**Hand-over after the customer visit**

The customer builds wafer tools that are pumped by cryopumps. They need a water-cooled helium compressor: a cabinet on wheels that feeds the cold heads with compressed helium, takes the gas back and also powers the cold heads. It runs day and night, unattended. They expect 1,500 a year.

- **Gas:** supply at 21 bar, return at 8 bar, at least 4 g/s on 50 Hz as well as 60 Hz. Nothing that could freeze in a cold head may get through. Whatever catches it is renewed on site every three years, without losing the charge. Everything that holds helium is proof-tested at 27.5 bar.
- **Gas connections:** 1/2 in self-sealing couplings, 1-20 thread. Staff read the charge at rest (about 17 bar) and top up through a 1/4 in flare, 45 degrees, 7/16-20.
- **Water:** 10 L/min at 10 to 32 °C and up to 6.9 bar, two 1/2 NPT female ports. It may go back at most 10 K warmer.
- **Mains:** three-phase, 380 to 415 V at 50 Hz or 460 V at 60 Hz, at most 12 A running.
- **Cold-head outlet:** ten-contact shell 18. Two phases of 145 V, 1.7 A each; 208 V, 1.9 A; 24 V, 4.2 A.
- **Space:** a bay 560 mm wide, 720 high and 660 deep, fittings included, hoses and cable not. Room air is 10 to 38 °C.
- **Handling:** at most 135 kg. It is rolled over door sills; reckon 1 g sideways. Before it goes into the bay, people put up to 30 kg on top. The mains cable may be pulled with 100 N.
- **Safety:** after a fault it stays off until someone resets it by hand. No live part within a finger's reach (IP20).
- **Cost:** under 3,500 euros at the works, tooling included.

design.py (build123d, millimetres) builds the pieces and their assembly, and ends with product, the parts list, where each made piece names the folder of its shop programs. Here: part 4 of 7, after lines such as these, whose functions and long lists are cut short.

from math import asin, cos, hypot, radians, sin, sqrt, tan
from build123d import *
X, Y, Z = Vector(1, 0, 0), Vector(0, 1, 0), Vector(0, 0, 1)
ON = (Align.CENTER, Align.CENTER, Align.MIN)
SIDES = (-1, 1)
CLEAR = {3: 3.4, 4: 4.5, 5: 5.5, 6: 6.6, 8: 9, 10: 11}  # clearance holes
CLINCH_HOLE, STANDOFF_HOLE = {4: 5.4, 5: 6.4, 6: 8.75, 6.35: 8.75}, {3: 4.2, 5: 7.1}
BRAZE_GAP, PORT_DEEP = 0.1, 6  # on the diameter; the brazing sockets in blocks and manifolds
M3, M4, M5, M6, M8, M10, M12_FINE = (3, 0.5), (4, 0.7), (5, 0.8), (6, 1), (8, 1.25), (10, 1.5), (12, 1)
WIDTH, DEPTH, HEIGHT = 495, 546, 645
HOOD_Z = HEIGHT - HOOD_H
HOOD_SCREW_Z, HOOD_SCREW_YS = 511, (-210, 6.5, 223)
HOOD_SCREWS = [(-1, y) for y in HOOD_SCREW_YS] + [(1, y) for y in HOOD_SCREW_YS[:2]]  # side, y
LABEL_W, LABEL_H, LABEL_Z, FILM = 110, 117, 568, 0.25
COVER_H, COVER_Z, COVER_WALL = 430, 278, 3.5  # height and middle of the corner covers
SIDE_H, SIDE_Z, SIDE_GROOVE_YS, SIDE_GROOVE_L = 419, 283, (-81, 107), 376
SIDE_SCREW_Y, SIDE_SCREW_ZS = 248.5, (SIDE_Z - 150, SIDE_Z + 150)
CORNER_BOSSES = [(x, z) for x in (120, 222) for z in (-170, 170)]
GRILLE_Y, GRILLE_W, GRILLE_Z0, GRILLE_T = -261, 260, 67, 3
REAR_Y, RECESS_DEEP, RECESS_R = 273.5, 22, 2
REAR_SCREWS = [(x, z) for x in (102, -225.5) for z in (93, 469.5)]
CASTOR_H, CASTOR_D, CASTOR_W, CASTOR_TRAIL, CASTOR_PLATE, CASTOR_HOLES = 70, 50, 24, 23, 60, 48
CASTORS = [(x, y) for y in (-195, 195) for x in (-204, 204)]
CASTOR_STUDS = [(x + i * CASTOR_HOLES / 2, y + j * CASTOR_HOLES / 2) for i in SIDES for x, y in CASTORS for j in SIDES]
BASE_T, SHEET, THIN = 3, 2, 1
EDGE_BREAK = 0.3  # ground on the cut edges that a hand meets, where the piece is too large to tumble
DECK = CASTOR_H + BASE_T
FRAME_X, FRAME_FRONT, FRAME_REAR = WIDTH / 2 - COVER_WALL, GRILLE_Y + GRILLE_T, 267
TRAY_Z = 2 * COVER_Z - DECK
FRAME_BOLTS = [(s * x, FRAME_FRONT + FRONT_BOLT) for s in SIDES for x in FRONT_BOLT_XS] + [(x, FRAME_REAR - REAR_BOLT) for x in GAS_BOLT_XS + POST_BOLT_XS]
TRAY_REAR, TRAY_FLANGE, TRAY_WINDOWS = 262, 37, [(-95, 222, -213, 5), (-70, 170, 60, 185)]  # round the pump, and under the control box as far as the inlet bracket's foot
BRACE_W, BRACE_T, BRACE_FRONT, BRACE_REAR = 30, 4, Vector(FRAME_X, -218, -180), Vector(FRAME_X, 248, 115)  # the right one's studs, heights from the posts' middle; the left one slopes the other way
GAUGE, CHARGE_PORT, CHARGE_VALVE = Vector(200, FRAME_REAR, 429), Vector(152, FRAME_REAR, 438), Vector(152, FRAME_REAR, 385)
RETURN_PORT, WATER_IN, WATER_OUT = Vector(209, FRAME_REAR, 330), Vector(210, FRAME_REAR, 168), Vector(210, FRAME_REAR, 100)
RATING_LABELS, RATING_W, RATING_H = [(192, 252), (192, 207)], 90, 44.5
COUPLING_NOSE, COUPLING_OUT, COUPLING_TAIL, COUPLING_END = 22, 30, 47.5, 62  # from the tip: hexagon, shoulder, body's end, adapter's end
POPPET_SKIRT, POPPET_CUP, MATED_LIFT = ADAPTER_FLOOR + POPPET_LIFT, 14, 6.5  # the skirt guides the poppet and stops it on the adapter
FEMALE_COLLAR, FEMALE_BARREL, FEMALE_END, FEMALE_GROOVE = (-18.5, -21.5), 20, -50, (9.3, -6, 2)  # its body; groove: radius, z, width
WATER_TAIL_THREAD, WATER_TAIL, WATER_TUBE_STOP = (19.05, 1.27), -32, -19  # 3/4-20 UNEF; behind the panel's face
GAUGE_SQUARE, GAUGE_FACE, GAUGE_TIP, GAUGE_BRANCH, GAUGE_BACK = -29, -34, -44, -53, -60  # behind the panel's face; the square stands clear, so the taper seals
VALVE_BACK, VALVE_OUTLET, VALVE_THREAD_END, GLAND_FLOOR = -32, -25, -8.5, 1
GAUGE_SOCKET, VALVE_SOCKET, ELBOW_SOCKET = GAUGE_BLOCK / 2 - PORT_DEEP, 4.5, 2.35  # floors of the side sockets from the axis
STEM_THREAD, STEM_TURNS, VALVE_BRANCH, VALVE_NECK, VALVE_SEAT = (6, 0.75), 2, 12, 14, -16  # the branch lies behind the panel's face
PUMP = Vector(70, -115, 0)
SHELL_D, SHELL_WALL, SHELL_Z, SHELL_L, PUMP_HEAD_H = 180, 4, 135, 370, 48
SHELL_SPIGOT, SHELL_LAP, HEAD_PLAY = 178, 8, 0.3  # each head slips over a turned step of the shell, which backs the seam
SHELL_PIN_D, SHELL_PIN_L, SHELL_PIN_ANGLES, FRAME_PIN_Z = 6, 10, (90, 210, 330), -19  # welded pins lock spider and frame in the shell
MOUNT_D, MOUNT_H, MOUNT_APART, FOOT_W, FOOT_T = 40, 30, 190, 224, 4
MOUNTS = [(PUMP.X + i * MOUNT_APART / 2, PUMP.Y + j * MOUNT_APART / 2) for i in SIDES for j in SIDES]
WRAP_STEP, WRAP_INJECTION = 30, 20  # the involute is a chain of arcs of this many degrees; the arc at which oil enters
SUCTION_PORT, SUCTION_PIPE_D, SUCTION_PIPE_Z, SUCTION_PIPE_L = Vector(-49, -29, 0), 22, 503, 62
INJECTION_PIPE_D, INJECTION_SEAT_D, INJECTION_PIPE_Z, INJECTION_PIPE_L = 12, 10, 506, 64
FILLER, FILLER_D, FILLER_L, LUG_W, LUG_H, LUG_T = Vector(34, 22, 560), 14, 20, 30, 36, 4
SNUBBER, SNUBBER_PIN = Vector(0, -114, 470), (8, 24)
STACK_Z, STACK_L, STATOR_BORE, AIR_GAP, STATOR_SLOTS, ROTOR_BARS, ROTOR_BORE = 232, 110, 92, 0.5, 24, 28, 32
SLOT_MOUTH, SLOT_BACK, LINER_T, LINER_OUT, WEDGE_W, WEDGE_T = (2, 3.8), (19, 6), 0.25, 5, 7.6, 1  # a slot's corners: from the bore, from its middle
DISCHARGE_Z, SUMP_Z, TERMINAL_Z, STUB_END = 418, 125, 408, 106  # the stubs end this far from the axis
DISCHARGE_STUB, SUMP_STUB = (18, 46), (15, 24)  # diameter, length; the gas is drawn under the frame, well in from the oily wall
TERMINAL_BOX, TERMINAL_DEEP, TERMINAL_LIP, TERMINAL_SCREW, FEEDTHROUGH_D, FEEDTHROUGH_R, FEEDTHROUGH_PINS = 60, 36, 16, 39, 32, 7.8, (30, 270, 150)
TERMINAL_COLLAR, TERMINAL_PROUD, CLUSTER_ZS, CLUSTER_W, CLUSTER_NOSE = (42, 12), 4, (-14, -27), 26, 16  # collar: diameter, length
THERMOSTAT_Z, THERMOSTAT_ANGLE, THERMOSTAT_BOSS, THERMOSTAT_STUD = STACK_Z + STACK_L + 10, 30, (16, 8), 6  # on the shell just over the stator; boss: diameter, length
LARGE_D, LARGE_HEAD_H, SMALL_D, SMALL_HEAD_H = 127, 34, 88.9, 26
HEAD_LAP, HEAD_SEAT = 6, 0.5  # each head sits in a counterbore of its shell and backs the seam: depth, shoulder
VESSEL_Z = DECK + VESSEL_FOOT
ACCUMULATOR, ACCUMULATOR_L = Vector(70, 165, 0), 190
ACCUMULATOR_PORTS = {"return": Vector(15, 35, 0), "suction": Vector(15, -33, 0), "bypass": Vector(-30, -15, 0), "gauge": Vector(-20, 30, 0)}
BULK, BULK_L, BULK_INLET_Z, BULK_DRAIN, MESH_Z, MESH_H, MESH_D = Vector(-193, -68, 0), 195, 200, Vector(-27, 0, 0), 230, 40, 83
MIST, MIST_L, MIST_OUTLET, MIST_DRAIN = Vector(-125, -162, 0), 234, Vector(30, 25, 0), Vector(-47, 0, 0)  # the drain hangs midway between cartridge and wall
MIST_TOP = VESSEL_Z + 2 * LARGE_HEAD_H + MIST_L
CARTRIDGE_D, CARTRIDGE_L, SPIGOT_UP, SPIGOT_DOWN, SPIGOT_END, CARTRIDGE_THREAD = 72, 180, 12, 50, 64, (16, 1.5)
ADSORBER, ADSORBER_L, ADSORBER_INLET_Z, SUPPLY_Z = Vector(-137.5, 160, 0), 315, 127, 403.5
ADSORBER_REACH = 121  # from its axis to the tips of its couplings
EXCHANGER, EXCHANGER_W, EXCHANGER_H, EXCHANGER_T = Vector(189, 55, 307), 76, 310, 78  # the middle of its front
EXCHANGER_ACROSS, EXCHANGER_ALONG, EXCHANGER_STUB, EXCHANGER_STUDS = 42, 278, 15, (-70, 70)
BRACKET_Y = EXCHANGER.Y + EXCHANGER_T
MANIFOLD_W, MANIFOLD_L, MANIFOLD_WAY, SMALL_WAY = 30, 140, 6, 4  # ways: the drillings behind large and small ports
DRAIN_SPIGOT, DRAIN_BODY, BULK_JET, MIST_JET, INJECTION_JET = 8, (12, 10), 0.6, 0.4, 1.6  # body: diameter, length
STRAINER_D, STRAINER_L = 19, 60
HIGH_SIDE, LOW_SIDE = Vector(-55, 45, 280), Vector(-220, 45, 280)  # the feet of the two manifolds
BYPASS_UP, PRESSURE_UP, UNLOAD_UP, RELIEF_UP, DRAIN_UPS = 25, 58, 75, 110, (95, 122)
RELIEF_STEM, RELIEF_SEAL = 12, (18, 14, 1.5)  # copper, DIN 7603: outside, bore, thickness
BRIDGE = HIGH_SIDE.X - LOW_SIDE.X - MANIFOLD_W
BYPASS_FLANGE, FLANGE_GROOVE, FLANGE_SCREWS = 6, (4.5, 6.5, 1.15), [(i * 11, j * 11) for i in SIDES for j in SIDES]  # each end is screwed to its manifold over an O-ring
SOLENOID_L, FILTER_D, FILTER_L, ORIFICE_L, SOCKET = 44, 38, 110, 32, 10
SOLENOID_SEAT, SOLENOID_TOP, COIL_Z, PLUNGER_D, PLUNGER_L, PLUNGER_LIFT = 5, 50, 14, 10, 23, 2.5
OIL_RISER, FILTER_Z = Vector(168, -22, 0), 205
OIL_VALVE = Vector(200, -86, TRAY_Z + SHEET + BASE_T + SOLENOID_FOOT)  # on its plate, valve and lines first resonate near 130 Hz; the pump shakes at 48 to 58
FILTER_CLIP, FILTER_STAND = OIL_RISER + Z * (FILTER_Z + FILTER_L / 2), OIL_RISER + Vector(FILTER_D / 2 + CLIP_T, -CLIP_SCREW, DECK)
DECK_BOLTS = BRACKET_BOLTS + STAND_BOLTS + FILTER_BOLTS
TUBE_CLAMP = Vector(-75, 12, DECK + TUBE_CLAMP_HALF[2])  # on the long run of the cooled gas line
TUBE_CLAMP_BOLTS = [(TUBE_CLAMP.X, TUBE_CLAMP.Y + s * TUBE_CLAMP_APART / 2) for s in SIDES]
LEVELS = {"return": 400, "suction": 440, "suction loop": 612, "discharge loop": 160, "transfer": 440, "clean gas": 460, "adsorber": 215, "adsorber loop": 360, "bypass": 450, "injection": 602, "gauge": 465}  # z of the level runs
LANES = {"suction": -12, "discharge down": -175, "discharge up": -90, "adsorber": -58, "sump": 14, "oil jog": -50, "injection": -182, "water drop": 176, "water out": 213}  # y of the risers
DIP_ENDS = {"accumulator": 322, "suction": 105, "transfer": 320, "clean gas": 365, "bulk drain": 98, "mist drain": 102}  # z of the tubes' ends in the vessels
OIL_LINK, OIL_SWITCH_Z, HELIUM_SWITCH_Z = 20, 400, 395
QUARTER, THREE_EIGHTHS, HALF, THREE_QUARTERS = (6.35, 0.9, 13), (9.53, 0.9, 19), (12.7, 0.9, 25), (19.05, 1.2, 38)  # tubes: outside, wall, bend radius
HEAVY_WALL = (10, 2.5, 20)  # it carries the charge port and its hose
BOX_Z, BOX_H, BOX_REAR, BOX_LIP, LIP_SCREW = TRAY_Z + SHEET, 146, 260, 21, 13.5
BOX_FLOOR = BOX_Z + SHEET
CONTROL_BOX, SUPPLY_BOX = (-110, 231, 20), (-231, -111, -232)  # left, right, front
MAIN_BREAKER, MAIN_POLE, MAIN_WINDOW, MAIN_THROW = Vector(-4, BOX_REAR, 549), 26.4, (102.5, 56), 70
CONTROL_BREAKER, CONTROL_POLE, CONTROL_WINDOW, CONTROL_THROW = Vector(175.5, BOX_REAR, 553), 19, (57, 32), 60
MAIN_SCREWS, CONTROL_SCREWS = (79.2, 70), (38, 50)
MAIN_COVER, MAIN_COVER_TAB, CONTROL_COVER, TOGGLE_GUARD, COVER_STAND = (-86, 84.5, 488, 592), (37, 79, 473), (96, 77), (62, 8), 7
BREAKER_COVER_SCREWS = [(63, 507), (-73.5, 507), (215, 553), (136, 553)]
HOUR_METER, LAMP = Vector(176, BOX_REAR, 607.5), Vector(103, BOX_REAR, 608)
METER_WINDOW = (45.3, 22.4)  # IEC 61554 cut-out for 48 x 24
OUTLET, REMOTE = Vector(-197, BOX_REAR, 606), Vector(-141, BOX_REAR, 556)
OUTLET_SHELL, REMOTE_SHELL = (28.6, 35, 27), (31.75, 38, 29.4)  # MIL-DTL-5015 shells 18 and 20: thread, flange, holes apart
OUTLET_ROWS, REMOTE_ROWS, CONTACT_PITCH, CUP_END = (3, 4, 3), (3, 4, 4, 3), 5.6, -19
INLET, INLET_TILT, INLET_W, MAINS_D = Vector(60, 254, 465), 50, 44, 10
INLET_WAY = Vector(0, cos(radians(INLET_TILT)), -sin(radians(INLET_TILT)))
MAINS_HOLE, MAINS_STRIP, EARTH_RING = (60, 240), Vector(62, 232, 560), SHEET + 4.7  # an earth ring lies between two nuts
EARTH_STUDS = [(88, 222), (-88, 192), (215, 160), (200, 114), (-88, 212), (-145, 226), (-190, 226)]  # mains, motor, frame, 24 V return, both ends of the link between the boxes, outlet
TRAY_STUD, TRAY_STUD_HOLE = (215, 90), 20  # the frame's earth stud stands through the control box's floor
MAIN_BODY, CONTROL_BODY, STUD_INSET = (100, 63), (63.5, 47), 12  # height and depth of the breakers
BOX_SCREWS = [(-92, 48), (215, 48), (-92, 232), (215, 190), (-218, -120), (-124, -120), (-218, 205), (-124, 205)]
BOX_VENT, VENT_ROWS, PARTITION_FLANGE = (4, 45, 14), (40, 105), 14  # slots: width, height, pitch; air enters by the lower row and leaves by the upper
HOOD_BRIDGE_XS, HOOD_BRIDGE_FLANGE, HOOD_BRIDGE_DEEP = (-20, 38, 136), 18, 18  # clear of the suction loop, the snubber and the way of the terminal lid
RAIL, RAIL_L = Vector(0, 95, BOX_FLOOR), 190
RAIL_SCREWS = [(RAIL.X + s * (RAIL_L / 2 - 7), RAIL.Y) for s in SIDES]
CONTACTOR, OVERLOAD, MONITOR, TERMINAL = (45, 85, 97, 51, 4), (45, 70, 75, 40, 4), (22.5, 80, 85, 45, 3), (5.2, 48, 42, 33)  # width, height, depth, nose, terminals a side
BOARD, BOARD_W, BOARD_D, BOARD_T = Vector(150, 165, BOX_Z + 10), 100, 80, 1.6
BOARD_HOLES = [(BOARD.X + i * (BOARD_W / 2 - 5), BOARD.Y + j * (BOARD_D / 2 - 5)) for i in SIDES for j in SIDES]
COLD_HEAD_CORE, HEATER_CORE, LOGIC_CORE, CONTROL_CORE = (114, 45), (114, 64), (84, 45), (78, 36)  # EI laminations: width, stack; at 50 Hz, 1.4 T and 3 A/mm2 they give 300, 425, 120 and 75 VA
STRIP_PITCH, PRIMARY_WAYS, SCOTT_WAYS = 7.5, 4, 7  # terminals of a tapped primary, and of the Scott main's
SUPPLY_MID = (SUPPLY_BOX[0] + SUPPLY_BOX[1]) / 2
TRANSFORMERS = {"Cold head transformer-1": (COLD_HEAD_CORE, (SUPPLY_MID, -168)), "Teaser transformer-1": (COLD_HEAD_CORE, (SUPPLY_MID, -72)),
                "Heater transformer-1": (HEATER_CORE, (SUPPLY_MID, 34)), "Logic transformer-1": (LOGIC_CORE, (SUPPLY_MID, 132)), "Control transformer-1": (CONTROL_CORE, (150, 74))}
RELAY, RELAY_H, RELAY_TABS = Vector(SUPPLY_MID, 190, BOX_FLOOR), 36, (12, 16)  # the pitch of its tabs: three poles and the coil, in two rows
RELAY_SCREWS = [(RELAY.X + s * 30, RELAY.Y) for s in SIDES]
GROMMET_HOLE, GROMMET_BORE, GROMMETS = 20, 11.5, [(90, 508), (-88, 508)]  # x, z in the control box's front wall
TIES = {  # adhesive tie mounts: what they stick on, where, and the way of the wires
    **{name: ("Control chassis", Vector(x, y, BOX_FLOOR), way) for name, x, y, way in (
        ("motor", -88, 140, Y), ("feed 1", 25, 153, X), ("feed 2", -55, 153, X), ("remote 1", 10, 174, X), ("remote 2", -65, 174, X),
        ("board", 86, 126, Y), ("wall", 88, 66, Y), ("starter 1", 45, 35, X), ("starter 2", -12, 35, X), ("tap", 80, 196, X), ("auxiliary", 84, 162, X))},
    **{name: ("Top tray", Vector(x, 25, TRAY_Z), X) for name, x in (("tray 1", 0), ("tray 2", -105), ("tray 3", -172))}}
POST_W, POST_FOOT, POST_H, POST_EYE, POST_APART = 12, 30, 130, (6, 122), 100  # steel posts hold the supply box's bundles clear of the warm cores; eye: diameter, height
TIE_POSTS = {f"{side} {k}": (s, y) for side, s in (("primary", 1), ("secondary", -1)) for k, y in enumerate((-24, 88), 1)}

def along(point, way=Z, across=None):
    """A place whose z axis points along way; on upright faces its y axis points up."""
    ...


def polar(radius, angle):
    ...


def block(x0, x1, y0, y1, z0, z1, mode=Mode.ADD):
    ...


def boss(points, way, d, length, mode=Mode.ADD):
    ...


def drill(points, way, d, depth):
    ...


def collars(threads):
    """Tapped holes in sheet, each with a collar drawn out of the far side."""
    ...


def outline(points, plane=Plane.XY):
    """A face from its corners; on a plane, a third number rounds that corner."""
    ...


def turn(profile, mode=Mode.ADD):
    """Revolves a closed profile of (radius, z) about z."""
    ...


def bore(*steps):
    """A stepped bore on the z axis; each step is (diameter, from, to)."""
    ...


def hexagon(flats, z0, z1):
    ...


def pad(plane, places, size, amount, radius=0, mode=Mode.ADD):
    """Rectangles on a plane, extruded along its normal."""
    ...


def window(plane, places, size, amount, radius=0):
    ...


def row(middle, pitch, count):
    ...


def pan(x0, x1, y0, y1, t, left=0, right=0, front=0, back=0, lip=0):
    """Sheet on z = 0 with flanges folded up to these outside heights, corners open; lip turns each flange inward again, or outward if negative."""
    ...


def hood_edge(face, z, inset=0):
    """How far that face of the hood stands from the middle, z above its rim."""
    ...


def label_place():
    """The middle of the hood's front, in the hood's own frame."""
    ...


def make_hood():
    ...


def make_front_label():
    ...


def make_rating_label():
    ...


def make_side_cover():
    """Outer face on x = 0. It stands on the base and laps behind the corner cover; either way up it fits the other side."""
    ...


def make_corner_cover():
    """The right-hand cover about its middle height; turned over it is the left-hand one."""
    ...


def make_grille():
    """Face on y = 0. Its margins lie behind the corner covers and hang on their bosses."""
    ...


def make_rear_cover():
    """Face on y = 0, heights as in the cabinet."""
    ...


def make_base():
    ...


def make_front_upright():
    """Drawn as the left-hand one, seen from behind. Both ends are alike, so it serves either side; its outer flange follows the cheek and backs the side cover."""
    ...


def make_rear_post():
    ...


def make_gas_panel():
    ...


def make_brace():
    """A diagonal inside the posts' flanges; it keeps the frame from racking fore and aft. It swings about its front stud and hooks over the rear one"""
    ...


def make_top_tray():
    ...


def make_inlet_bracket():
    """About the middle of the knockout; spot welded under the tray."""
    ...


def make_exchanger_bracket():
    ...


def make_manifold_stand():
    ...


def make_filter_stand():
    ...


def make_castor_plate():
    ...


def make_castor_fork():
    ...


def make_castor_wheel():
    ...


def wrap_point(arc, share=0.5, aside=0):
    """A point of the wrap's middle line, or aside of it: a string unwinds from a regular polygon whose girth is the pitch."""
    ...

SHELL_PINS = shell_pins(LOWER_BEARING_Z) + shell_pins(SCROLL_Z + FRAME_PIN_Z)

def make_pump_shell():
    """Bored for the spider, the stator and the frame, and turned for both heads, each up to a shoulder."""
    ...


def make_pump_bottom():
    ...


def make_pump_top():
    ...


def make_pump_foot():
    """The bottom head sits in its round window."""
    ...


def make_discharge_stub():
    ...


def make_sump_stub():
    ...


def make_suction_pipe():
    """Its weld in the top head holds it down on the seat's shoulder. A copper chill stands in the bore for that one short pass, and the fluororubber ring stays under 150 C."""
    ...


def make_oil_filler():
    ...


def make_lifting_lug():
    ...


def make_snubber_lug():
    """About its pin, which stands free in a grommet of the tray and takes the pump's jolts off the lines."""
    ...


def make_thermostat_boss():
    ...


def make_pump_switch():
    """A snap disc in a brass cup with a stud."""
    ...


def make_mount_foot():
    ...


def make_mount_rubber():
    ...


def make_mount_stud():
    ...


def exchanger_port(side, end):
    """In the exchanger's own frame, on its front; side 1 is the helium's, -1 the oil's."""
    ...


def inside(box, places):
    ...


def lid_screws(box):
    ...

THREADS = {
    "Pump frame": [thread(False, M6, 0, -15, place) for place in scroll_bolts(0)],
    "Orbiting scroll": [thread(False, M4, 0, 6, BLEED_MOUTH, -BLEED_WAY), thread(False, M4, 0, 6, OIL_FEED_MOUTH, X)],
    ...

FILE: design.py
# Lines: tube and corner points from end to end

def line_table():
    helium_in, helium_out, oil_in, oil_out = [EXCHANGER + exchanger_port(side, end) + Y * (SOCKET - EXCHANGER_STUB) for side in (1, -1) for end in (1, -1)]
    water_in, water_out = [EXCHANGER + exchanger_port(s, -s) + Y * (EXCHANGER_T + EXCHANGER_STUB - SOCKET) for s in (1, -1)]
    tank = {name: ACCUMULATOR + place + Z * DIP_ENDS["accumulator"] for name, place in ACCUMULATOR_PORTS.items()}
    stub_end, oil_orifice, behind_panel = STUB_END - SOCKET, OIL_VALVE.Y - SOLENOID_L / 2 - OIL_LINK, FRAME_REAR + COUPLING_OUT + SOCKET - COUPLING_END
    drains = [LOW_SIDE + Vector(0, SOCKET - MANIFOLD_W / 2 - DRAIN_BODY[1] - STRAINER_L, up) for up in DRAIN_UPS]
    suction, injection, outlet = PUMP + SUCTION_PORT, PUMP + wrap_point(WRAP_INJECTION), MIST + MIST_OUTLET

    def run(start, *moves):
        """Each move names the coordinates that change."""
        points = [Vector(start)]
        for move in moves:
            points.append(Vector(*[move.get(axis, was) for axis, was in zip("xyz", points[-1])]))
        return points

    def over(place):
        return dict(x=place.X, y=place.Y)

    return {
        "return": (HALF, run((RETURN_PORT.X, behind_panel, RETURN_PORT.Z), dict(y=tank["return"].Y), dict(z=LEVELS["return"]), over(tank["return"]), dict(z=tank["return"].Z))),
        "suction": (THREE_QUARTERS, run(ACCUMULATOR + ACCUMULATOR_PORTS["suction"] + Z * DIP_ENDS["suction"], dict(z=LEVELS["suction"]), dict(x=suction.X, y=LANES["suction"]),
                                        dict(z=LEVELS["suction loop"]), over(suction), dict(z=SUCTION_PIPE_Z + SUCTION_PIPE_L - SOCKET))),
        "discharge": (HALF, run(PUMP + Vector(stub_end, 0, DISCHARGE_Z), dict(x=helium_in.X), dict(y=LANES["discharge down"], z=LEVELS["discharge loop"]),
                                dict(y=LANES["discharge up"]), dict(z=helium_in.Z), over(helium_in))),  # the loop lets the pump move on its mounts
        "cooled gas": (HALF, run(helium_out, dict(y=TUBE_CLAMP.Y), dict(z=TUBE_CLAMP.Z), dict(x=BULK.X), dict(z=BULK_INLET_Z), dict(y=BULK.Y + SMALL_D / 2 - SOCKET))),
        "transfer": (HALF, run(BULK + Z * DIP_ENDS["transfer"], dict(z=LEVELS["transfer"]), over(MIST), dict(z=MIST_TOP + SPIGOT_UP - SOCKET))),
        "clean gas": (HALF, run(outlet + Z * DIP_ENDS["clean gas"], dict(z=LEVELS["clean gas"]), over(HIGH_SIDE), dict(z=HIGH_SIDE.Z + MANIFOLD_L - SOCKET))),
        "adsorber": (HALF, run(HIGH_SIDE + Z * SOCKET, dict(z=LEVELS["adsorber"]), dict(y=LANES["adsorber"]), dict(z=LEVELS["adsorber loop"]), dict(x=ADSORBER.X), dict(z=ADSORBER_INLET_Z),
                               dict(y=ADSORBER.Y - ADSORBER_REACH + FEMALE_END + SOCKET))),  # the loop gives the coupling its stroke while the adsorber is bolted down
        "bypass": (THREE_EIGHTHS, run(LOW_SIDE + Z * (MANIFOLD_L - SOCKET), dict(z=LEVELS["bypass"]), over(tank["bypass"]), dict(z=tank["bypass"].Z))),
        "sump": (THREE_EIGHTHS, run(PUMP + Vector(0, stub_end, SUMP_Z), dict(y=LANES["sump"]), dict(z=oil_in.Z), dict(x=oil_in.X), over(oil_in))),
        "cooled oil": (THREE_EIGHTHS, run(oil_out, over(OIL_RISER), dict(z=FILTER_Z + SOCKET))),
        "oil riser": (THREE_EIGHTHS, run(OIL_RISER + Z * (FILTER_Z + FILTER_L - SOCKET), dict(z=OIL_VALVE.Z), dict(x=OIL_VALVE.X, y=LANES["oil jog"]), dict(y=OIL_VALVE.Y + SOLENOID_L / 2 - SOCKET))),
        "oil link": (THREE_EIGHTHS, run(OIL_VALVE + Y * (SOCKET - SOLENOID_L / 2), dict(y=oil_orifice - SOCKET))),
        "injection": (QUARTER, run((OIL_VALVE.X, oil_orifice - ORIFICE_L + SOCKET, OIL_VALVE.Z), dict(y=LANES["injection"]), dict(z=LEVELS["injection"]), over(injection),
                                   dict(z=INJECTION_PIPE_Z + INJECTION_PIPE_L - SOCKET))),
        "unload": (THREE_EIGHTHS, run(HIGH_SIDE + Vector(PORT_DEEP - MANIFOLD_W / 2, 0, UNLOAD_UP), dict(x=(HIGH_SIDE.X + LOW_SIDE.X + SOLENOID_L) / 2 - SOCKET))),
        "bulk drain": (QUARTER, run(drains[0], over(BULK + BULK_DRAIN), dict(z=DIP_ENDS["bulk drain"]))),
        "mist drain": (QUARTER, run(drains[1], dict(y=MIST.Y), over(MIST + MIST_DRAIN), dict(z=DIP_ENDS["mist drain"]))),
        "gauge": (QUARTER, run(GAUGE + Vector(0, GAUGE_BRANCH, GAUGE_SOCKET), dict(z=LEVELS["gauge"]), dict(x=tank["gauge"].X + 60, y=tank["gauge"].Y), over(tank["gauge"]), dict(z=tank["gauge"].Z))),
        "charge": (QUARTER, run(CHARGE_VALVE + Y * VALVE_OUTLET, dict(y=GAUGE.Y + GAUGE_BRANCH), dict(z=GAUGE.Z), dict(x=GAUGE.X - GAUGE_SOCKET))),
        "flare": (HEAVY_WALL, run(CHARGE_VALVE + Vector(0, -VALVE_BRANCH, VALVE_SOCKET), dict(z=CHARGE_PORT.Z - ELBOW_SOCKET))),
        "water in": (HALF, run(water_in, dict(y=FRAME_REAR + WATER_TUBE_STOP))),
        "water out": (HALF, run(water_out, dict(y=LANES["water drop"]), dict(z=WATER_OUT.Z), dict(x=WATER_OUT.X, y=LANES["water out"]), dict(y=FRAME_REAR + WATER_TUBE_STOP))),
    }


LINES = line_table()


def make_line(name):
    """A bent tube that starts on its origin."""
    (d, wall, radius), points = LINES[name]
    points = [point - points[0] for point in points]
    with BuildPart() as tube:
        with BuildLine():
            FilletPolyline(*points, radius=radius) if len(points) > 2 else Line(*points)
        with BuildSketch(Plane(points[0], z_dir=points[1])):
            Circle(d / 2)
            Circle(d / 2 - wall, mode=Mode.SUBTRACT)
        sweep()
    return tube.part


# Electrical boxes: the underside of the floor on z = 0

def corners(size, middle=(0, 0, 0), up=Y):
    return [Vector(middle) + X * i * size[0] / 2 + up * j * size[1] / 2 for i in SIDES for j in SIDES]


def chassis(box, threads):
    with BuildPart() as part:
        add(pan(*box, BOX_REAR, SHEET, front=BOX_H, back=BOX_H, lip=BOX_LIP))
        drill(inside(box, BOX_SCREWS), Z, CLEAR[5], SHEET)
        drill([bolt for bolt in inside(box, FRAME_BOLTS) if bolt[1] > 0], Z, 14, SHEET)  # the heads of the tray's bolts
        drill(inside(box, EARTH_STUDS), Z, M5[0], SHEET)
        collars(threads)
    return part.part


def make_control_chassis():
    wall, down = Plane((0, BOX_REAR, -BOX_Z), X, -Y), Z * BOX_Z
    with BuildPart() as part:
        add(chassis(CONTROL_BOX, THREADS["Control chassis"]))
        for place, size in ((MAIN_BREAKER, MAIN_WINDOW), (CONTROL_BREAKER, CONTROL_WINDOW), (HOUR_METER, METER_WINDOW)):
            window(wall, [(place.X, place.Z)], size, SHEET)
        drill(corners(MAIN_SCREWS, MAIN_BREAKER - down, Z), -Y, CLEAR[4], SHEET)
        drill(corners(CONTROL_SCREWS, CONTROL_BREAKER - down, Z), -Y, CLEAR[3], SHEET)
        drill([(x, BOX_REAR, z - BOX_Z) for x, z in BREAKER_COVER_SCREWS], -Y, STANDOFF_HOLE[5], SHEET)
        drill([LAMP - down], -Y, 12.2, SHEET)
        drill([(x, CONTROL_BOX[2], z - BOX_Z) for x, z in GROMMETS], Y, GROMMET_HOLE, SHEET)
        drill([MAINS_HOLE], Z, GROMMET_HOLE, SHEET)
        drill([TRAY_STUD], Z, TRAY_STUD_HOLE, SHEET)
        drill(BOARD_HOLES, Z, STANDOFF_HOLE[3], SHEET)
    return part.part


def socket_studs():
    return corners([OUTLET_SHELL[2]] * 2, OUTLET, Z) + corners([REMOTE_SHELL[2]] * 2, REMOTE, Z)


def make_supply_chassis():
    with BuildPart() as part:
        add(chassis(SUPPLY_BOX, THREADS["Supply chassis"]))
        for place, shell in ((OUTLET, OUTLET_SHELL), (REMOTE, REMOTE_SHELL)):
            drill([place - Z * BOX_Z], -Y, shell[0] + 0.4, SHEET)
        drill([stud - Z * BOX_Z for stud in socket_studs()], -Y, 3, SHEET)
    return part.part


def box_vents(plane, y0, y1, way):
    """Slots in a box's side, above (1) or below (-1) the plane's origin, too narrow for a finger."""
    wide, high, pitch = BOX_VENT
    window(plane, [(y, way * z) for z in VENT_ROWS for y in row((y0 + y1) / 2, pitch, (y1 - y0) // (pitch + wide))], (wide, high), THIN, wide / 2 - 0.1)


def make_partition():
    """A channel on the tray that shuts the supply box toward the pump and carries a rib of the hood"""
    front, rear = SUPPLY_BOX[2], CONTROL_BOX[2] - 3
    with BuildPart() as partition:
        add(Plane.YZ * pan(front, rear, 0, BOX_H + THIN, THIN, front=PARTITION_FLANGE, back=PARTITION_FLANGE))
        box_vents(Plane.YZ, front, rear, 1)
    return partition.part


def make_hood_bridge():
    """A portal on the tray, over the pump; it carries the hood's cross ribs"""
    front, rear, high = SUPPLY_BOX[2], CONTROL_BOX[2] - 3, BOX_H + THIN
    y0, y1 = TRAY_WINDOWS[0][2:]
    with BuildPart() as bridge:
        add(Plane.YZ * pan(front, rear, 0, high, BASE_T, front=HOOD_BRIDGE_FLANGE, back=HOOD_BRIDGE_FLANGE))
        window(Plane.YZ, [((y0 + y1) / 2, 0)], (y1 - y0, 2 * (high - HOOD_BRIDGE_DEEP)), HOOD_BRIDGE_FLANGE, 5)
    return bridge.part


def lid(box, toward):
    """The top's outside on z = 0; its slotted skirt shuts the side away from the other box."""
    x0, x1, y0 = box
    with BuildPart() as part:
        add(mirror(pan(x0 - 2 * THIN * (toward > 0), x1 + 2 * THIN * (toward < 0), y0, BOX_REAR, THIN, (BOX_H - 3) * (toward > 0), (BOX_H - 3) * (toward < 0)), Plane.XY, mode=Mode.PRIVATE))
        drill(lid_screws(box), -Z, CLEAR[4], THIN)
        skirt = Plane.YZ.offset(x0 - 2 * THIN if toward > 0 else x1 + THIN)
        box_vents(skirt, y0, BOX_REAR, -1)
    return part.part


def make_control_lid():
    return lid(CONTROL_BOX, -1)


def make_supply_lid():
    return lid(SUPPLY_BOX, 1)


def folded_main_cover():
    """Face on y = 0, heights as in the cabinet; its tab hangs over the cable clamp."""
    x0, x1, z0, z1 = MAIN_COVER
    with BuildPart() as cover:
        add(Plane.XZ * pan(x0, x1, HOOD_Z + 1, z1, THIN, left=COVER_STAND, right=COVER_STAND, back=COVER_STAND))
        block(x0 + 3, x1 - 3, 0, -THIN, z0, HOOD_Z + 1)
        block(*MAIN_COVER_TAB[:2], 0, -THIN, MAIN_COVER_TAB[2], z0)
        window(Plane.XZ, [(MAIN_BREAKER.X, MAIN_BREAKER.Z)], MAIN_WINDOW, THIN)
        drill([(x, 0, z) for x, z in BREAKER_COVER_SCREWS[:2]], -Y, CLEAR[5], THIN)
    return cover.part


def main_cover_rims(cover):
    """The cut edges of the face: round the window, and along the foot and its tab."""
    face = cover.faces().filter_by(Plane.XZ).sort_by(Axis.Y)[-1]
    return face.inner_wires().sort_by(SortBy.LENGTH)[-1].edges() + face.edges().filter_by_position(Axis.Z, 0, MAIN_COVER[2] + THIN)


def make_main_cover():
    with BuildPart() as cover:
        add(folded_main_cover())
        chamfer(main_cover_rims(cover.part), EDGE_BREAK)
    return cover.part


def make_control_cover():
    """About the middle of its face."""
    w, h = CONTROL_COVER
    with BuildPart() as cover:
        add(Plane.XZ * pan(-w / 2, w / 2, -h / 2, h / 2, THIN, *[COVER_STAND] * 4))
        window(Plane.XZ, [(0, 0)], CONTROL_WINDOW, THIN)
        drill([(x - CONTROL_BREAKER.X, 0, 0) for x, _ in BREAKER_COVER_SCREWS[2:]], -Y, CLEAR[5], THIN)
    return cover.part


def make_toggle_guard():
    """A ledge over the control breaker's window."""
    with BuildPart() as guard:
        pad(Plane.XY, [(0, TOGGLE_GUARD[1] / 2)], TOGGLE_GUARD, SHEET, 0.5)
    return guard.part


def breaker(poles, pole, body, nose, screws, thread):
    """The wall's outside on z = 0. body: height and depth; nose: width, height and how far it stands out."""
    xs = row(0, pole, poles)
    with BuildPart() as case:
        pad(Plane.XY.offset(-SHEET), [(0, 0)], (poles * pole, body[0]), -body[1])
        pad(Plane.XY.offset(-SHEET), [(0, 0)], (nose[0] - 0.6, nose[1] - 0.6), SHEET + nose[2])
        window(Plane.XY.offset(nose[2]), [(x, 0) for x in row(0, pole, poles - 1)], (0.6, nose[1]), -0.6)  # seams between the poles
        window(Plane.XY.offset(nose[2]), [(x, 0) for x in xs], (0.4 * pole, 0.7 * nose[1]), -15)
        drill([(xs[0] - 0.3 * pole, 0, nose[2] - 6)], X, 3.1, (poles - 0.4) * pole)
        drill(corners(screws, Z * -SHEET), -Z, thread, 8)
        boss([(x, s * (body[0] / 2 - STUD_INSET), -SHEET - body[1]) for x in xs for s in SIDES], -Z, thread + 1, 12)  # terminal studs
    return case.part


def toggles(poles, pole, reach, bar):
    """Tied handles on a pivot along x, pointing along z."""
    xs, wide = row(0, pole, poles), 0.4 * pole - 0.4
    with BuildPart() as part:
        boss([X * (x - wide / 2) for x in xs], X, 15, wide)
        pad(Plane.XY, [(x, 0) for x in xs], (0.25 * pole, 5), reach + 2, 1)
        boss([X * (xs[0] - 0.3 * pole + 0.2)], X, 3, (poles - 0.4) * pole - 0.4)
        boss([(xs[0] - 0.2 * pole, 0, reach - 1)], X, bar, (poles - 0.6) * pole)
    return part.part


def make_main_breaker():
    return breaker(4, MAIN_POLE, MAIN_BODY, (*MAIN_WINDOW, 2), MAIN_SCREWS, 4)


def make_main_handle():
    return toggles(4, MAIN_POLE, 18, 6)


def make_control_breaker():
    return breaker(3, CONTROL_POLE, CONTROL_BODY, (*CONTROL_WINDOW, 4), CONTROL_SCREWS, 3)


def make_control_handle():
    return toggles(3, CONTROL_POLE, 16, 7.5)


def make_hour_meter():
    with BuildPart() as meter:
        pad(Plane.XY, [(0, 0)], (49, 24), 3, 1)
        pad(Plane.XY, [(0, 0)], (44.8, 22), -30)
        window(Plane.XY.offset(3), [(1, 0)], (26, 6), -1.2)  # the counter's window
        window(Plane.XY.offset(3), [(16, 0)], (13, 19), -0.4)
        for s in SIDES:  # barbs behind the wall
            extrude(outline([(s * 22, -SHEET - 0.05), (s * 23, -SHEET - 0.05), (s * 22, -12)], Plane.XZ), 4, both=True)
        pad(Plane.XY.offset(-30), [(s * 10, 0) for s in SIDES], (6.3, 0.8), -8)
    return meter.part


def make_lamp_body():
    with BuildPart() as lamp:
        pad(Plane.XY, [(0, 0)], (16, 16), 3, 1)
        boss([(0, 0, 0)], -Z, 12, 24)
        pad(Plane.XY.offset(-24), [(0, s * 3.5) for s in SIDES], (4.8, 0.8), -7)
    return lamp.part


def make_lamp_lens():
    with BuildPart() as lens:
        pad(Plane.XY, [(0, 0)], (12, 12), 3.5, 1.5)
        chamfer(lens.edges().group_by(Axis.Z)[-1], 1)
    return lens.part


def receptacle(thread, flange, apart):
    """A box-mounting shell with its flange behind the wall."""
    with BuildPart() as shell:
        turn([(thread / 2 - 2.5, -14), (thread / 2 - 1, -14), (thread / 2 - 1, -SHEET), (thread / 2, -SHEET), (thread / 2, 15), (thread / 2 - 1, 16), (thread / 2 - 2.5, 16)])
        pad(Plane.XY.offset(-SHEET), [(0, 0)], (flange, flange), -3, 3)
        bore((thread - 5, -14, 16))
        drill(corners((apart, apart), Z * -SHEET), -Z, 3.2, 3)
    return shell.part


def contacts(rows):
    return [(x, y) for y, count in zip(row(0, 0.87 * CONTACT_PITCH, len(rows)), rows) for x in row(0, CONTACT_PITCH, count)]


def insert(thread, rows):
    with BuildPart() as part:
        boss([Z * -14], Z, thread - 5, 29.5)
        drill([(x, y, 15.5) for x, y in contacts(rows)], -Z, 2.2, 8)
        boss([(x, y, CUP_END) for x, y in contacts(rows)], Z, 2.4, 5)  # solder cups
    return part.part

def make_outlet_shell():
    return receptacle(*OUTLET_SHELL)


def make_outlet_insert():
    return insert(OUTLET_SHELL[0], OUTLET_ROWS)


def make_remote_shell():
    return receptacle(*REMOTE_SHELL)


def make_remote_insert():
    return insert(REMOTE_SHELL[0], REMOTE_ROWS)


def make_rail():
    """Top-hat rail 35 x 7.5, EN 60715."""
    half = [(12.5, 1), (12.5, 7.5), (17.5, 7.5), (17.5, 6.5), (13.5, 6.5), (13.5, 0)]
    with BuildPart() as rail:
        extrude(outline(half + [(-y, z) for y, z in half[::-1]], Plane.YZ), RAIL_L / 2, both=True)
        drill([(x - RAIL.X, 0) for x, _ in RAIL_SCREWS], Z, CLEAR[4], 1)
    return rail.part


def rail_device(wide, high, deep, nose, terminals=0):
    """Its lips take the rail's flanges; the rail's face lies on z = 5.5."""
    shoulder = 0.7 * deep + 5.5
    with BuildPart() as case:
        Box(wide, high, shoulder, align=ON)
        Box(wide, nose, deep + 5.5, align=ON)
        window(Plane.XY, [(0, 0)], (wide, 32), 5.5)
        window(Plane.XY.offset(4.4), [(0, 0)], (wide, 35.2), 1.1)
        if terminals:
            xs = row(0, wide / terminals, terminals)
            drill([(x, s * (high + nose) / 4, shoulder) for x in xs for s in SIDES], -Z, 5, 4)
    return case.part


def make_contactor():
    return rail_device(*CONTACTOR)


def make_overload_relay():
    return rail_device(*OVERLOAD)


def make_phase_monitor():
    return rail_device(*MONITOR)


def make_rail_terminal():
    return rail_device(*TERMINAL)


def make_end_stop():
    return rail_device(9.5, 45, 30, 20)


def strip_terminals(ways):
    """The places along x of the secondary's two terminals and, beyond a blank, of the primary's."""
    xs = row(0, STRIP_PITCH, ways + 3)
    return xs[:2], xs[3:]


def transformer(core, stack, ways=PRIMARY_WAYS):
    """EI laminations standing on two angle feet; a terminal strip and the secondary's fuse holder on top."""
    high = core * 5 / 6
    with BuildPart() as part:
        Box(core, stack, high, align=ON)
        Box(core, stack + 28, SHEET, align=ON)
        pad(Plane.XZ.offset(-stack / 2 - core / 6), [(0, high / 2)], (core * 2 / 3 - 2, core / 2), stack + core / 3, 6)  # the winding
        pad(Plane.XY.offset(high), [(0, 0)], ((ways + 3) * STRIP_PITCH, 16), 14)
        pad(Plane.XY.offset(high), [(0, -13)], (26, 10), 12)
        drill([(x, 0, high + 14) for xs in strip_terminals(ways) for x in xs], -Z, 4.5, 3)
        drill(corners((core * 5 / 6, stack + 16)), Z, CLEAR[4], SHEET)
    return part.part


def make_cold_head_transformer():
    return transformer(*COLD_HEAD_CORE, SCOTT_WAYS)


def make_teaser_transformer():
    return transformer(*COLD_HEAD_CORE)


def make_heater_transformer():
    return transformer(*HEATER_CORE)


def make_logic_transformer():
    return transformer(*LOGIC_CORE)


def make_control_transformer():
    return transformer(*CONTROL_CORE)


def make_tie_post():
    """Spot welded on the supply box's floor; a heat-stabilised tie passes its eye"""
    with BuildPart() as part:
        add(pan(-POST_W / 2, POST_W / 2, 0, POST_FOOT, SHEET, front=POST_H))
        drill([Z * POST_EYE[1]], Y, POST_EYE[0], SHEET)
    return part.part


def make_power_relay():
    with BuildPart() as relay:
        Box(50, 34, RELAY_H, align=ON)
        pad(Plane.XY, [(0, 0)], (70, 14), SHEET, 3)
        drill([(x - RELAY.X, 0) for x, _ in RELAY_SCREWS], Z, CLEAR[4], SHEET)
        pad(Plane.XY.offset(RELAY_H), [(x, y) for x in row(0, RELAY_TABS[0], 4) for y in row(0, RELAY_TABS[1], 2)], (6.3, 0.8), 8)
    return relay.part


def make_control_board():
    with BuildPart() as board:
        pad(Plane.XY, [(0, 0)], (BOARD_W, BOARD_D), BOARD_T, 2)
        drill([(x - BOARD.X, y - BOARD.Y) for x, y in BOARD_HOLES], Z, 3.2, BOARD_T)
    return board.part


def make_clamp_body():
    """Two-screw cable connector for a 1/2 in knockout; the bracket's face on z = 0."""
    with BuildPart() as body:
        turn([(7.5, -8), (10.5, -8), (10.5, 0), (12.5, 0), (12.5, 2), (10, 3), (10, 6), (7.5, 6)])
        boss([Z * 5], Z, 18, 10)
        block(-10, 10, -1, 10, 6, 15, Mode.SUBTRACT)
        pad(Plane.XZ.offset(1), [(0, 10.5)], (40, 9), 3, 4)
        bore((MAINS_D, 0, 15))
        drill([(s * 15.5, -1, 10.5) for s in SIDES], -Y, 4, 3)
    return body.part


def make_clamp_strap():
    with BuildPart() as strap:
        boss([Z * 6.2], Z, MAINS_D + 3, 8.6)
        block(-10, 10, 1.5, -10, 0, 15, Mode.SUBTRACT)
        pad(Plane.XZ.offset(-3), [(0, 10.5)], (40, 8.6), 1.5, 4)
        bore((MAINS_D, 0, 15))
        drill([(s * 15.5, 3, 10.5) for s in SIDES], -Y, CLEAR[4], 2)
    return strap.part


def make_clamp_nut():
    with BuildPart() as nut:
        hexagon(25, 0, 4)
        bore((21, 0, 4))
    return nut.part


def make_tie_mount():
    with BuildPart() as mount:
        pad(Plane.XY, [(0, 0)], (19, 19), 1.8, 2)
        block(-3, 3, -5, 5, 0, 4.8)
        block(-3, 3, -2.5, 2.5, 1.8, 3.6, Mode.SUBTRACT)
    return mount.part


def make_grommet():
    inner, groove, lip = GROMMET_BORE / 2, GROMMET_HOLE / 2, 2
    with BuildPart() as grommet:
        turn([(inner, lip, 1), (groove + lip, lip, 1.5), (groove + lip, 0), (groove, 0), (groove, -SHEET), (groove + lip, -SHEET), (groove + lip, -SHEET - lip, 1.5), (inner, -SHEET - lip, 1)])
    return grommet.part


# Standard parts

def shank(d, length):
    turn([(0, 0), (d / 2, 0), (d / 2, 0.1 * d - length), (0.4 * d, -length), (0, -length)])


def cross_recess(d, top):
    for size in ((d, 0.2 * d), (0.2 * d, d)):
        window(Plane.XY.offset(top), [(0, 0)], size, -0.4 * d)


def hex_socket(flats, top, deep):
    with BuildSketch(Plane.XY.offset(top)) as socket:
        RegularPolygon(flats / 2, 6, major_radius=False)
    extrude(socket.sketch, -deep, mode=Mode.SUBTRACT)


def make_bolt(d, length):
    flats, head = {4: (7, 2.8), 6: (10, 4), 6.35: (11.1, 4), 8: (13, 5.3), 10: (16, 6.4)}[d]
    with BuildPart() as bolt:
        hexagon(flats, 0, head)
        shank(d, length)
    return bolt.part


def make_nut(d):
    flats, height = {3: (5.5, 2.4), 5: (8, 4.7), 6: (10, 5.2), 8: (13, 6.8)}[d]
    with BuildPart() as nut:
        hexagon(flats, 0, height)
        bore((d, 0, height))
    return nut.part


def make_lock_nut(d):
    base, crown, height = {6: (9.4, 8, 7), 8: (12.2, 10.4, 9.2)}[d]
    with BuildPart() as nut:
        add(make_nut(d))
        top = nut.faces().sort_by(Axis.Z)[-1].center().Z
        turn([(d / 2, top), (base / 2, top), (crown / 2, height), (d / 2, height)])
    return nut.part


def make_pan_screw(d, length):
    head, high = {3: (5.6, 2.4), 4: (8, 3.1), 4.2: (8, 3.5), 5: (9.5, 3.7)}[d]
    with BuildPart() as screw:
        turn([(0, 0), (head / 2, 0), (head / 2, 0.45 * high), (0.43 * head, 0.8 * high), (0.3 * head, high), (0, high)])
        cross_recess(d, high)
        shank(d, length)
    return screw.part


def make_tapping_screw():
    with BuildPart() as screw:
        add(make_pan_screw(4.2, 13))
        turn([(0.4, -13), (3, -13), (3, -9.6), (2.1, -9.6)], Mode.SUBTRACT)
    return screw.part


def make_cap_screw(d, length):
    head, flats = {4: (7, 3), 6: (10, 5)}[d]
    with BuildPart() as screw:
        Cylinder(head / 2, d, align=ON)
        hex_socket(flats, d, 0.55 * d)
        shank(d, length)
    return screw.part


def make_set_screw(d, length):
    with BuildPart() as screw:
        shank(d, length)
        hex_socket(d / 2, 0, 0.4 * d)
    return screw.part


def make_stud(d, length):
    """Self-clinching; its head lies flush in the sheet and is left off"""
    with BuildPart() as stud:
        Cylinder(d / 2, length, align=ON)
        chamfer(stud.edges().sort_by(Axis.Z)[-1], 0.1 * d)
    return stud.part


def make_dowel(d, length):
    with BuildPart() as pin:
        Cylinder(d / 2, length, align=ON)
        chamfer(pin.edges().filter_by(GeomType.CIRCLE), 0.1 * d)
    return pin.part


def make_cover_screw():
    """M5 x 16 raised countersunk head as it sits in its cup washer, whose underside is z = 0."""
    with BuildPart() as screw:
        turn([(0, 0), (2.5, 0), (2.5, 0.3), (4.65, 2.45), (3.4, 3.1), (1.8, 3.5), (0, 3.5)])
        cross_recess(5, 3.5)
        shank(5, 13.5)
    return screw.part


def make_cup_washer():
    with BuildPart() as washer:
        turn([(2.7, 0), (6.75, 0), (6.5, 1.6), (5.7, 2.6), (4.8, 2.6), (2.7, 0.5)])
    return washer.part


def make_clinch_nut(d):
    body, high = {4: (7.9, 2), 5: (8.7, 2), 6: (11, 4), 6.35: (11, 4)}[d]
    with BuildPart() as nut:
        turn([(d / 2, -0.9), (CLINCH_HOLE[d] / 2, -0.9), (CLINCH_HOLE[d] / 2, 0), (body / 2, 0), (body / 2, high), (d / 2, high)])
    return nut.part


def make_o_ring(inside_d, cord):
    with BuildPart() as seal:
        Torus((inside_d + cord) / 2, cord / 2)
    return seal.part


if __name__ == "__main__":
    OVER, HALF_TURN = Rot(0, 180, 0), Rot(0, 0, 180)
    hood_at, middle_at = Pos(0, 0, HOOD_Z), Pos(0, 0, COVER_Z)
    cover_screws = ([((s * hood_edge("side", HOOD_SCREW_Z - HOOD_Z - 6.75), y, HOOD_SCREW_Z), X * s) for s, y in HOOD_SCREWS]
                    + [((s * WIDTH / 2, SIDE_SCREW_Y, z), X * s) for s in SIDES for z in SIDE_SCREW_ZS]
                    + [((x, REAR_Y, z), Y) for x, z in REAR_SCREWS] + [((x, BOX_REAR + COVER_STAND, z), Y) for x, z in BREAKER_COVER_SCREWS])
    clinch_nuts = [along((way.X * (FRAME_X - SHEET), y, z) if way.X else (x, FRAME_REAR - SHEET, z), -way) for (x, y, z), way in cover_screws[:-len(BREAKER_COVER_SCREWS)]]
    castors = [Pos(x, y, CASTOR_H) * Rot(0, 0, 90 if y > 0 else -90) for x, y in CASTORS]
    wheels = [place * Pos(-CASTOR_TRAIL, 0, CASTOR_D / 2 - CASTOR_H) * Rot(90, 0, 0) for place in castors]
    mounts = [Pos(x, y, DECK) for x, y in MOUNTS]
    flanks = [middle_at * OVER, middle_at]
    brace_studs = [flank * along(end, -X) for flank in flanks for end in (BRACE_FRONT, BRACE_REAR)]

    def pump(z, aside=Vector()):
        return Pos(PUMP + aside + Z * z)

    def vessel(place, z):
        return Pos(place + Z * z)

    def bottom_head(place, z):
        return vessel(place, z + HEAD_LAP) * OVER

    def top_head(place, z):
        return vessel(place, z - HEAD_LAP)

    slots = [pump(STACK_Z - LINER_OUT) * place for place in PolarLocations(STATOR_BORE / 2, STATOR_SLOTS)]
    terminal = along(PUMP + Vector(-SHELL_D / 2 - TERMINAL_PROUD, 0, TERMINAL_Z), -X)
    motor_entry = terminal * along((0, TERMINAL_BOX / 2, TERMINAL_DEEP / 2), Y)
    earth_studs = [Pos(x, y, BOX_Z) for x, y in EARTH_STUDS] + [Pos(*TRAY_STUD, TRAY_Z), terminal * along((0, -TERMINAL_BOX / 2, TERMINAL_DEEP / 2), Y)]
    adsorber_z, large_z, small_z = DECK + BASE_T + LARGE_HEAD_H, VESSEL_Z + LARGE_HEAD_H, VESSEL_Z + SMALL_HEAD_H
    supply_tip, return_tip = ADSORBER + Vector(0, ADSORBER_REACH, SUPPLY_Z), RETURN_PORT + Y * COUPLING_OUT
    inlet_tip = ADSORBER + Vector(0, -ADSORBER_REACH, ADSORBER_INLET_Z)
    couplings, female = [along(return_tip, Y), along(supply_tip, Y), along(inlet_tip, -Y)], along(inlet_tip, Y)
    poppets = couplings[:2] + [couplings[2] * Pos(0, 0, -MATED_LIFT)]
    bypass_face = HIGH_SIDE + Vector(-MANIFOLD_W / 2, 0, BYPASS_UP)
    bypass, relief = along(bypass_face, -X), along(HIGH_SIDE + Vector(0, -MANIFOLD_W / 2, RELIEF_UP), -Y)
    bypass_ends, pressure_port = [bypass, bypass * Pos(0, 0, BRIDGE) * OVER], along(LOW_SIDE + Vector(0, -MANIFOLD_W / 2, PRESSURE_UP), -Y)
    bypass_screws = [place * Pos(x, y, BYPASS_FLANGE) for place in bypass_ends for x, y in FLANGE_SCREWS]
    thermostat_boss = along(PUMP + polar(SHELL_D / 2, THERMOSTAT_ANGLE) + Z * THERMOSTAT_Z, polar(1, THERMOSTAT_ANGLE))
    pressure_switch, pump_switch = pressure_port * Pos(0, 0, RELIEF_SEAL[2]), thermostat_boss * Pos(0, 0, THERMOSTAT_BOSS[1])
    drains = [along(LOW_SIDE + Vector(0, -MANIFOLD_W / 2, up), -Y) for up in DRAIN_UPS]
    solenoids = [Pos(OIL_VALVE), Pos((HIGH_SIDE + LOW_SIDE) / 2 + Z * UNLOAD_UP)]
    oil_valve, coils = solenoids[0] * Rot(0, 0, -90), [place * Pos(0, 0, COIL_Z) for place in (solenoids[0] * HALF_TURN, solenoids[1])]
    clip_screw = FILTER_STAND + Z * (FILTER_CLIP.Z - DECK)
    gauge, valve, flare, waters = along(GAUGE, Y), along(CHARGE_VALVE, Y), along(CHARGE_PORT, Y), [along(WATER_IN, Y), along(WATER_OUT, Y)]
    helium_switch, oil_switch = along((LINES["discharge"][1][-1].X, LANES["discharge up"], HELIUM_SWITCH_Z), Y), along(OIL_RISER + Z * OIL_SWITCH_Z, -X, Y)
    main_pivot, control_pivot = MAIN_BREAKER - Y * 4, CONTROL_BREAKER - Y * 2
    inlet = along(INLET, INLET_WAY)
    transformers = [Pos(x, y, BOX_FLOOR) for _, (x, y) in TRANSFORMERS.values()]
    tie_posts = {name: Pos(SUPPLY_MID + s * POST_APART / 2, y, BOX_FLOOR) * Rot(0, 0, s * 90) for name, (s, y) in TIE_POSTS.items()}
    tie_mounts = {name: along(place, -Z if host == "Top tray" else Z, way.cross(Z)) for name, (host, place, way) in TIES.items()}

    def on_rail(x):
        return Pos(x, RAIL.Y, RAIL.Z + 2)

    def line(name):
        return Pos(LINES[name][1][0]) * make_line(name)

    def each(piece, places):
        return [place * piece for place in places]

    assembly = Compound(children=[
        hood_at * make_hood(),  # Hood
        hood_at * label_place() * Pos(0, 0, -FILM) * make_front_label(),  # Front label
        *each(make_side_cover(), [Pos(0, 0, SIDE_Z) * side * Pos(WIDTH / 2, 0, 0) for side in (OVER, Pos())]),  # Side cover
        *each(make_corner_cover(), flanks),  # Corner cover
        Pos(0, GRILLE_Y, COVER_Z) * make_grille(),  # Grille
        Pos(0, REAR_Y, 0) * make_rear_cover(),  # Rear cover
        *each(make_cover_screw(), [along(*place) for place in cover_screws]),  # Cover screw
        *each(make_cup_washer(), [along(*place) for place in cover_screws]),  # Cup washer
        *each(make_clinch_nut(5), clinch_nuts + [along(clip_screw + X * BASE_T, X)]),  # Clinch nut
        *each(make_tapping_screw(), [along((s * x, FRAME_FRONT + SHEET, COVER_Z + z), Y) for s in SIDES for x, z in CORNER_BOSSES]),  # Corner screw
        *each(make_rating_label(), [along((x, FRAME_REAR, z), Y) for x, z in RATING_LABELS]),  # Rating label

        Pos(0, 0, DECK) * make_base(),  # Base
        *each(make_front_upright(), [Pos(0, FRAME_FRONT, COVER_Z) * side * HALF_TURN for side in (Pos(), OVER)]),  # Front upright
        Pos(0, FRAME_REAR, COVER_Z) * make_rear_post(),  # Rear post
        Pos(0, FRAME_REAR, COVER_Z) * make_gas_panel(),  # Gas panel
        *each(make_brace(), [flank * along((BRACE_FRONT + BRACE_REAR) / 2 - X * SHEET, -X, BRACE_REAR - BRACE_FRONT) for flank in flanks]),  # Brace
        *each(make_stud(6, 12), brace_studs),  # Brace stud
        *each(make_nut(6), [place * Pos(0, 0, SHEET + BRACE_T) for place in brace_studs]),  # Brace nut
        Pos(0, 0, TRAY_Z) * make_top_tray(),  # Top tray
        Pos(INLET) * make_inlet_bracket(),  # Inlet bracket
        Pos(CONTROL_BOX[0], 0, BOX_Z) * make_partition(),  # Partition
        *each(make_hood_bridge(), [Pos(x, 0, BOX_Z) for x in HOOD_BRIDGE_XS]),  # Hood bridge
        Pos(EXCHANGER.X, BRACKET_Y, DECK) * make_exchanger_bracket(),  # Exchanger bracket
        *each(make_manifold_stand(), [Pos(m.X, m.Y + MANIFOLD_W / 2, DECK) for m in (HIGH_SIDE, LOW_SIDE)]),  # Manifold stand
        Pos(FILTER_STAND) * Rot(0, 0, -90) * make_filter_stand(),  # Filter stand
        *each(make_bolt(6, 12), [along((x, y, z), way) for z, way in ((CASTOR_H, -Z), (BOX_Z, Z)) for x, y in FRAME_BOLTS] + [Pos(x, y, DECK + BASE_T) for x, y in DECK_BOLTS]),  # Frame bolt
        *each(make_clinch_nut(6), [along((x, y, z), way) for z, way in ((DECK + SHEET, Z), (TRAY_Z - SHEET, -Z)) for x, y in FRAME_BOLTS]
              + [along((x, y, CASTOR_H), -Z) for x, y in DECK_BOLTS + TUBE_CLAMP_BOLTS]),  # Frame nut
        *each(make_lock_nut(6), [along((x, y, CASTOR_H - 2), -Z) for x, y in CASTOR_STUDS] + [along((EXCHANGER.X, BRACKET_Y + BASE_T, EXCHANGER.Z + z), Y) for z in EXCHANGER_STUDS]),  # Nut M6
        *each(make_stud(6, 15), [along((x, y, DECK), -Z) for x, y in CASTOR_STUDS]),  # Castor stud
        *each(make_castor_plate(), castors),  # Castor plate
        *each(make_castor_fork(), castors),  # Castor fork
        *each(make_castor_wheel(), wheels),  # Castor wheel

        *each(make_mount_foot(), mounts),  # Mount foot
        *each(make_mount_rubber(), mounts),  # Mount rubber
        *each(make_mount_stud(), mounts),  # Mount stud
        *each(make_bolt(8, 12), [along((x, y, CASTOR_H), -Z) for x, y in MOUNTS]),  # Mount bolt
        *each(make_lock_nut(8), [place * Pos(0, 0, MOUNT_H + FOOT_T) for place in mounts]),  # Mount nut
        pump(DECK + MOUNT_H) * make_pump_foot(),  # Pump foot
        pump(SHELL_Z + SHELL_LAP) * OVER * make_pump_bottom(),  # Pump bottom
        pump(SHELL_Z) * make_pump_shell(),  # Pump shell
        *each(make_dowel(SHELL_PIN_D, SHELL_PIN_L), [along(PUMP + mouth, way) for mouth, way in SHELL_PINS]),  # Shell pin
        pump(SHELL_Z + SHELL_L - SHELL_LAP) * make_pump_top(),  # Pump top
        Pos(PUMP + FILLER) * make_oil_filler(),  # Oil filler
        along(PUMP + Vector(0, -LUG_T / 2, SHELL_Z + SHELL_L + PUMP_HEAD_H), Y) * make_lifting_lug(),  # Lifting lug
        Pos(PUMP + SNUBBER) * make_snubber_lug(),  # Snubber lug
        Pos(PUMP + SNUBBER) * make_dowel(*SNUBBER_PIN),  # Snubber pin
        thermostat_boss * make_thermostat_boss(),  # Thermostat boss
        pump_switch * make_pump_switch(),  # Pump thermal switch
        along(PUMP + Vector(STUB_END - DISCHARGE_STUB[1], 0, DISCHARGE_Z), X) * make_discharge_stub(),  # Discharge stub
        along(PUMP + Vector(0, STUB_END - SUMP_STUB[1], SUMP_Z), Y) * make_sump_stub(),  # Sump stub
        pump(SUCTION_PIPE_Z, SUCTION_PORT) * make_suction_pipe(),  # Suction pipe
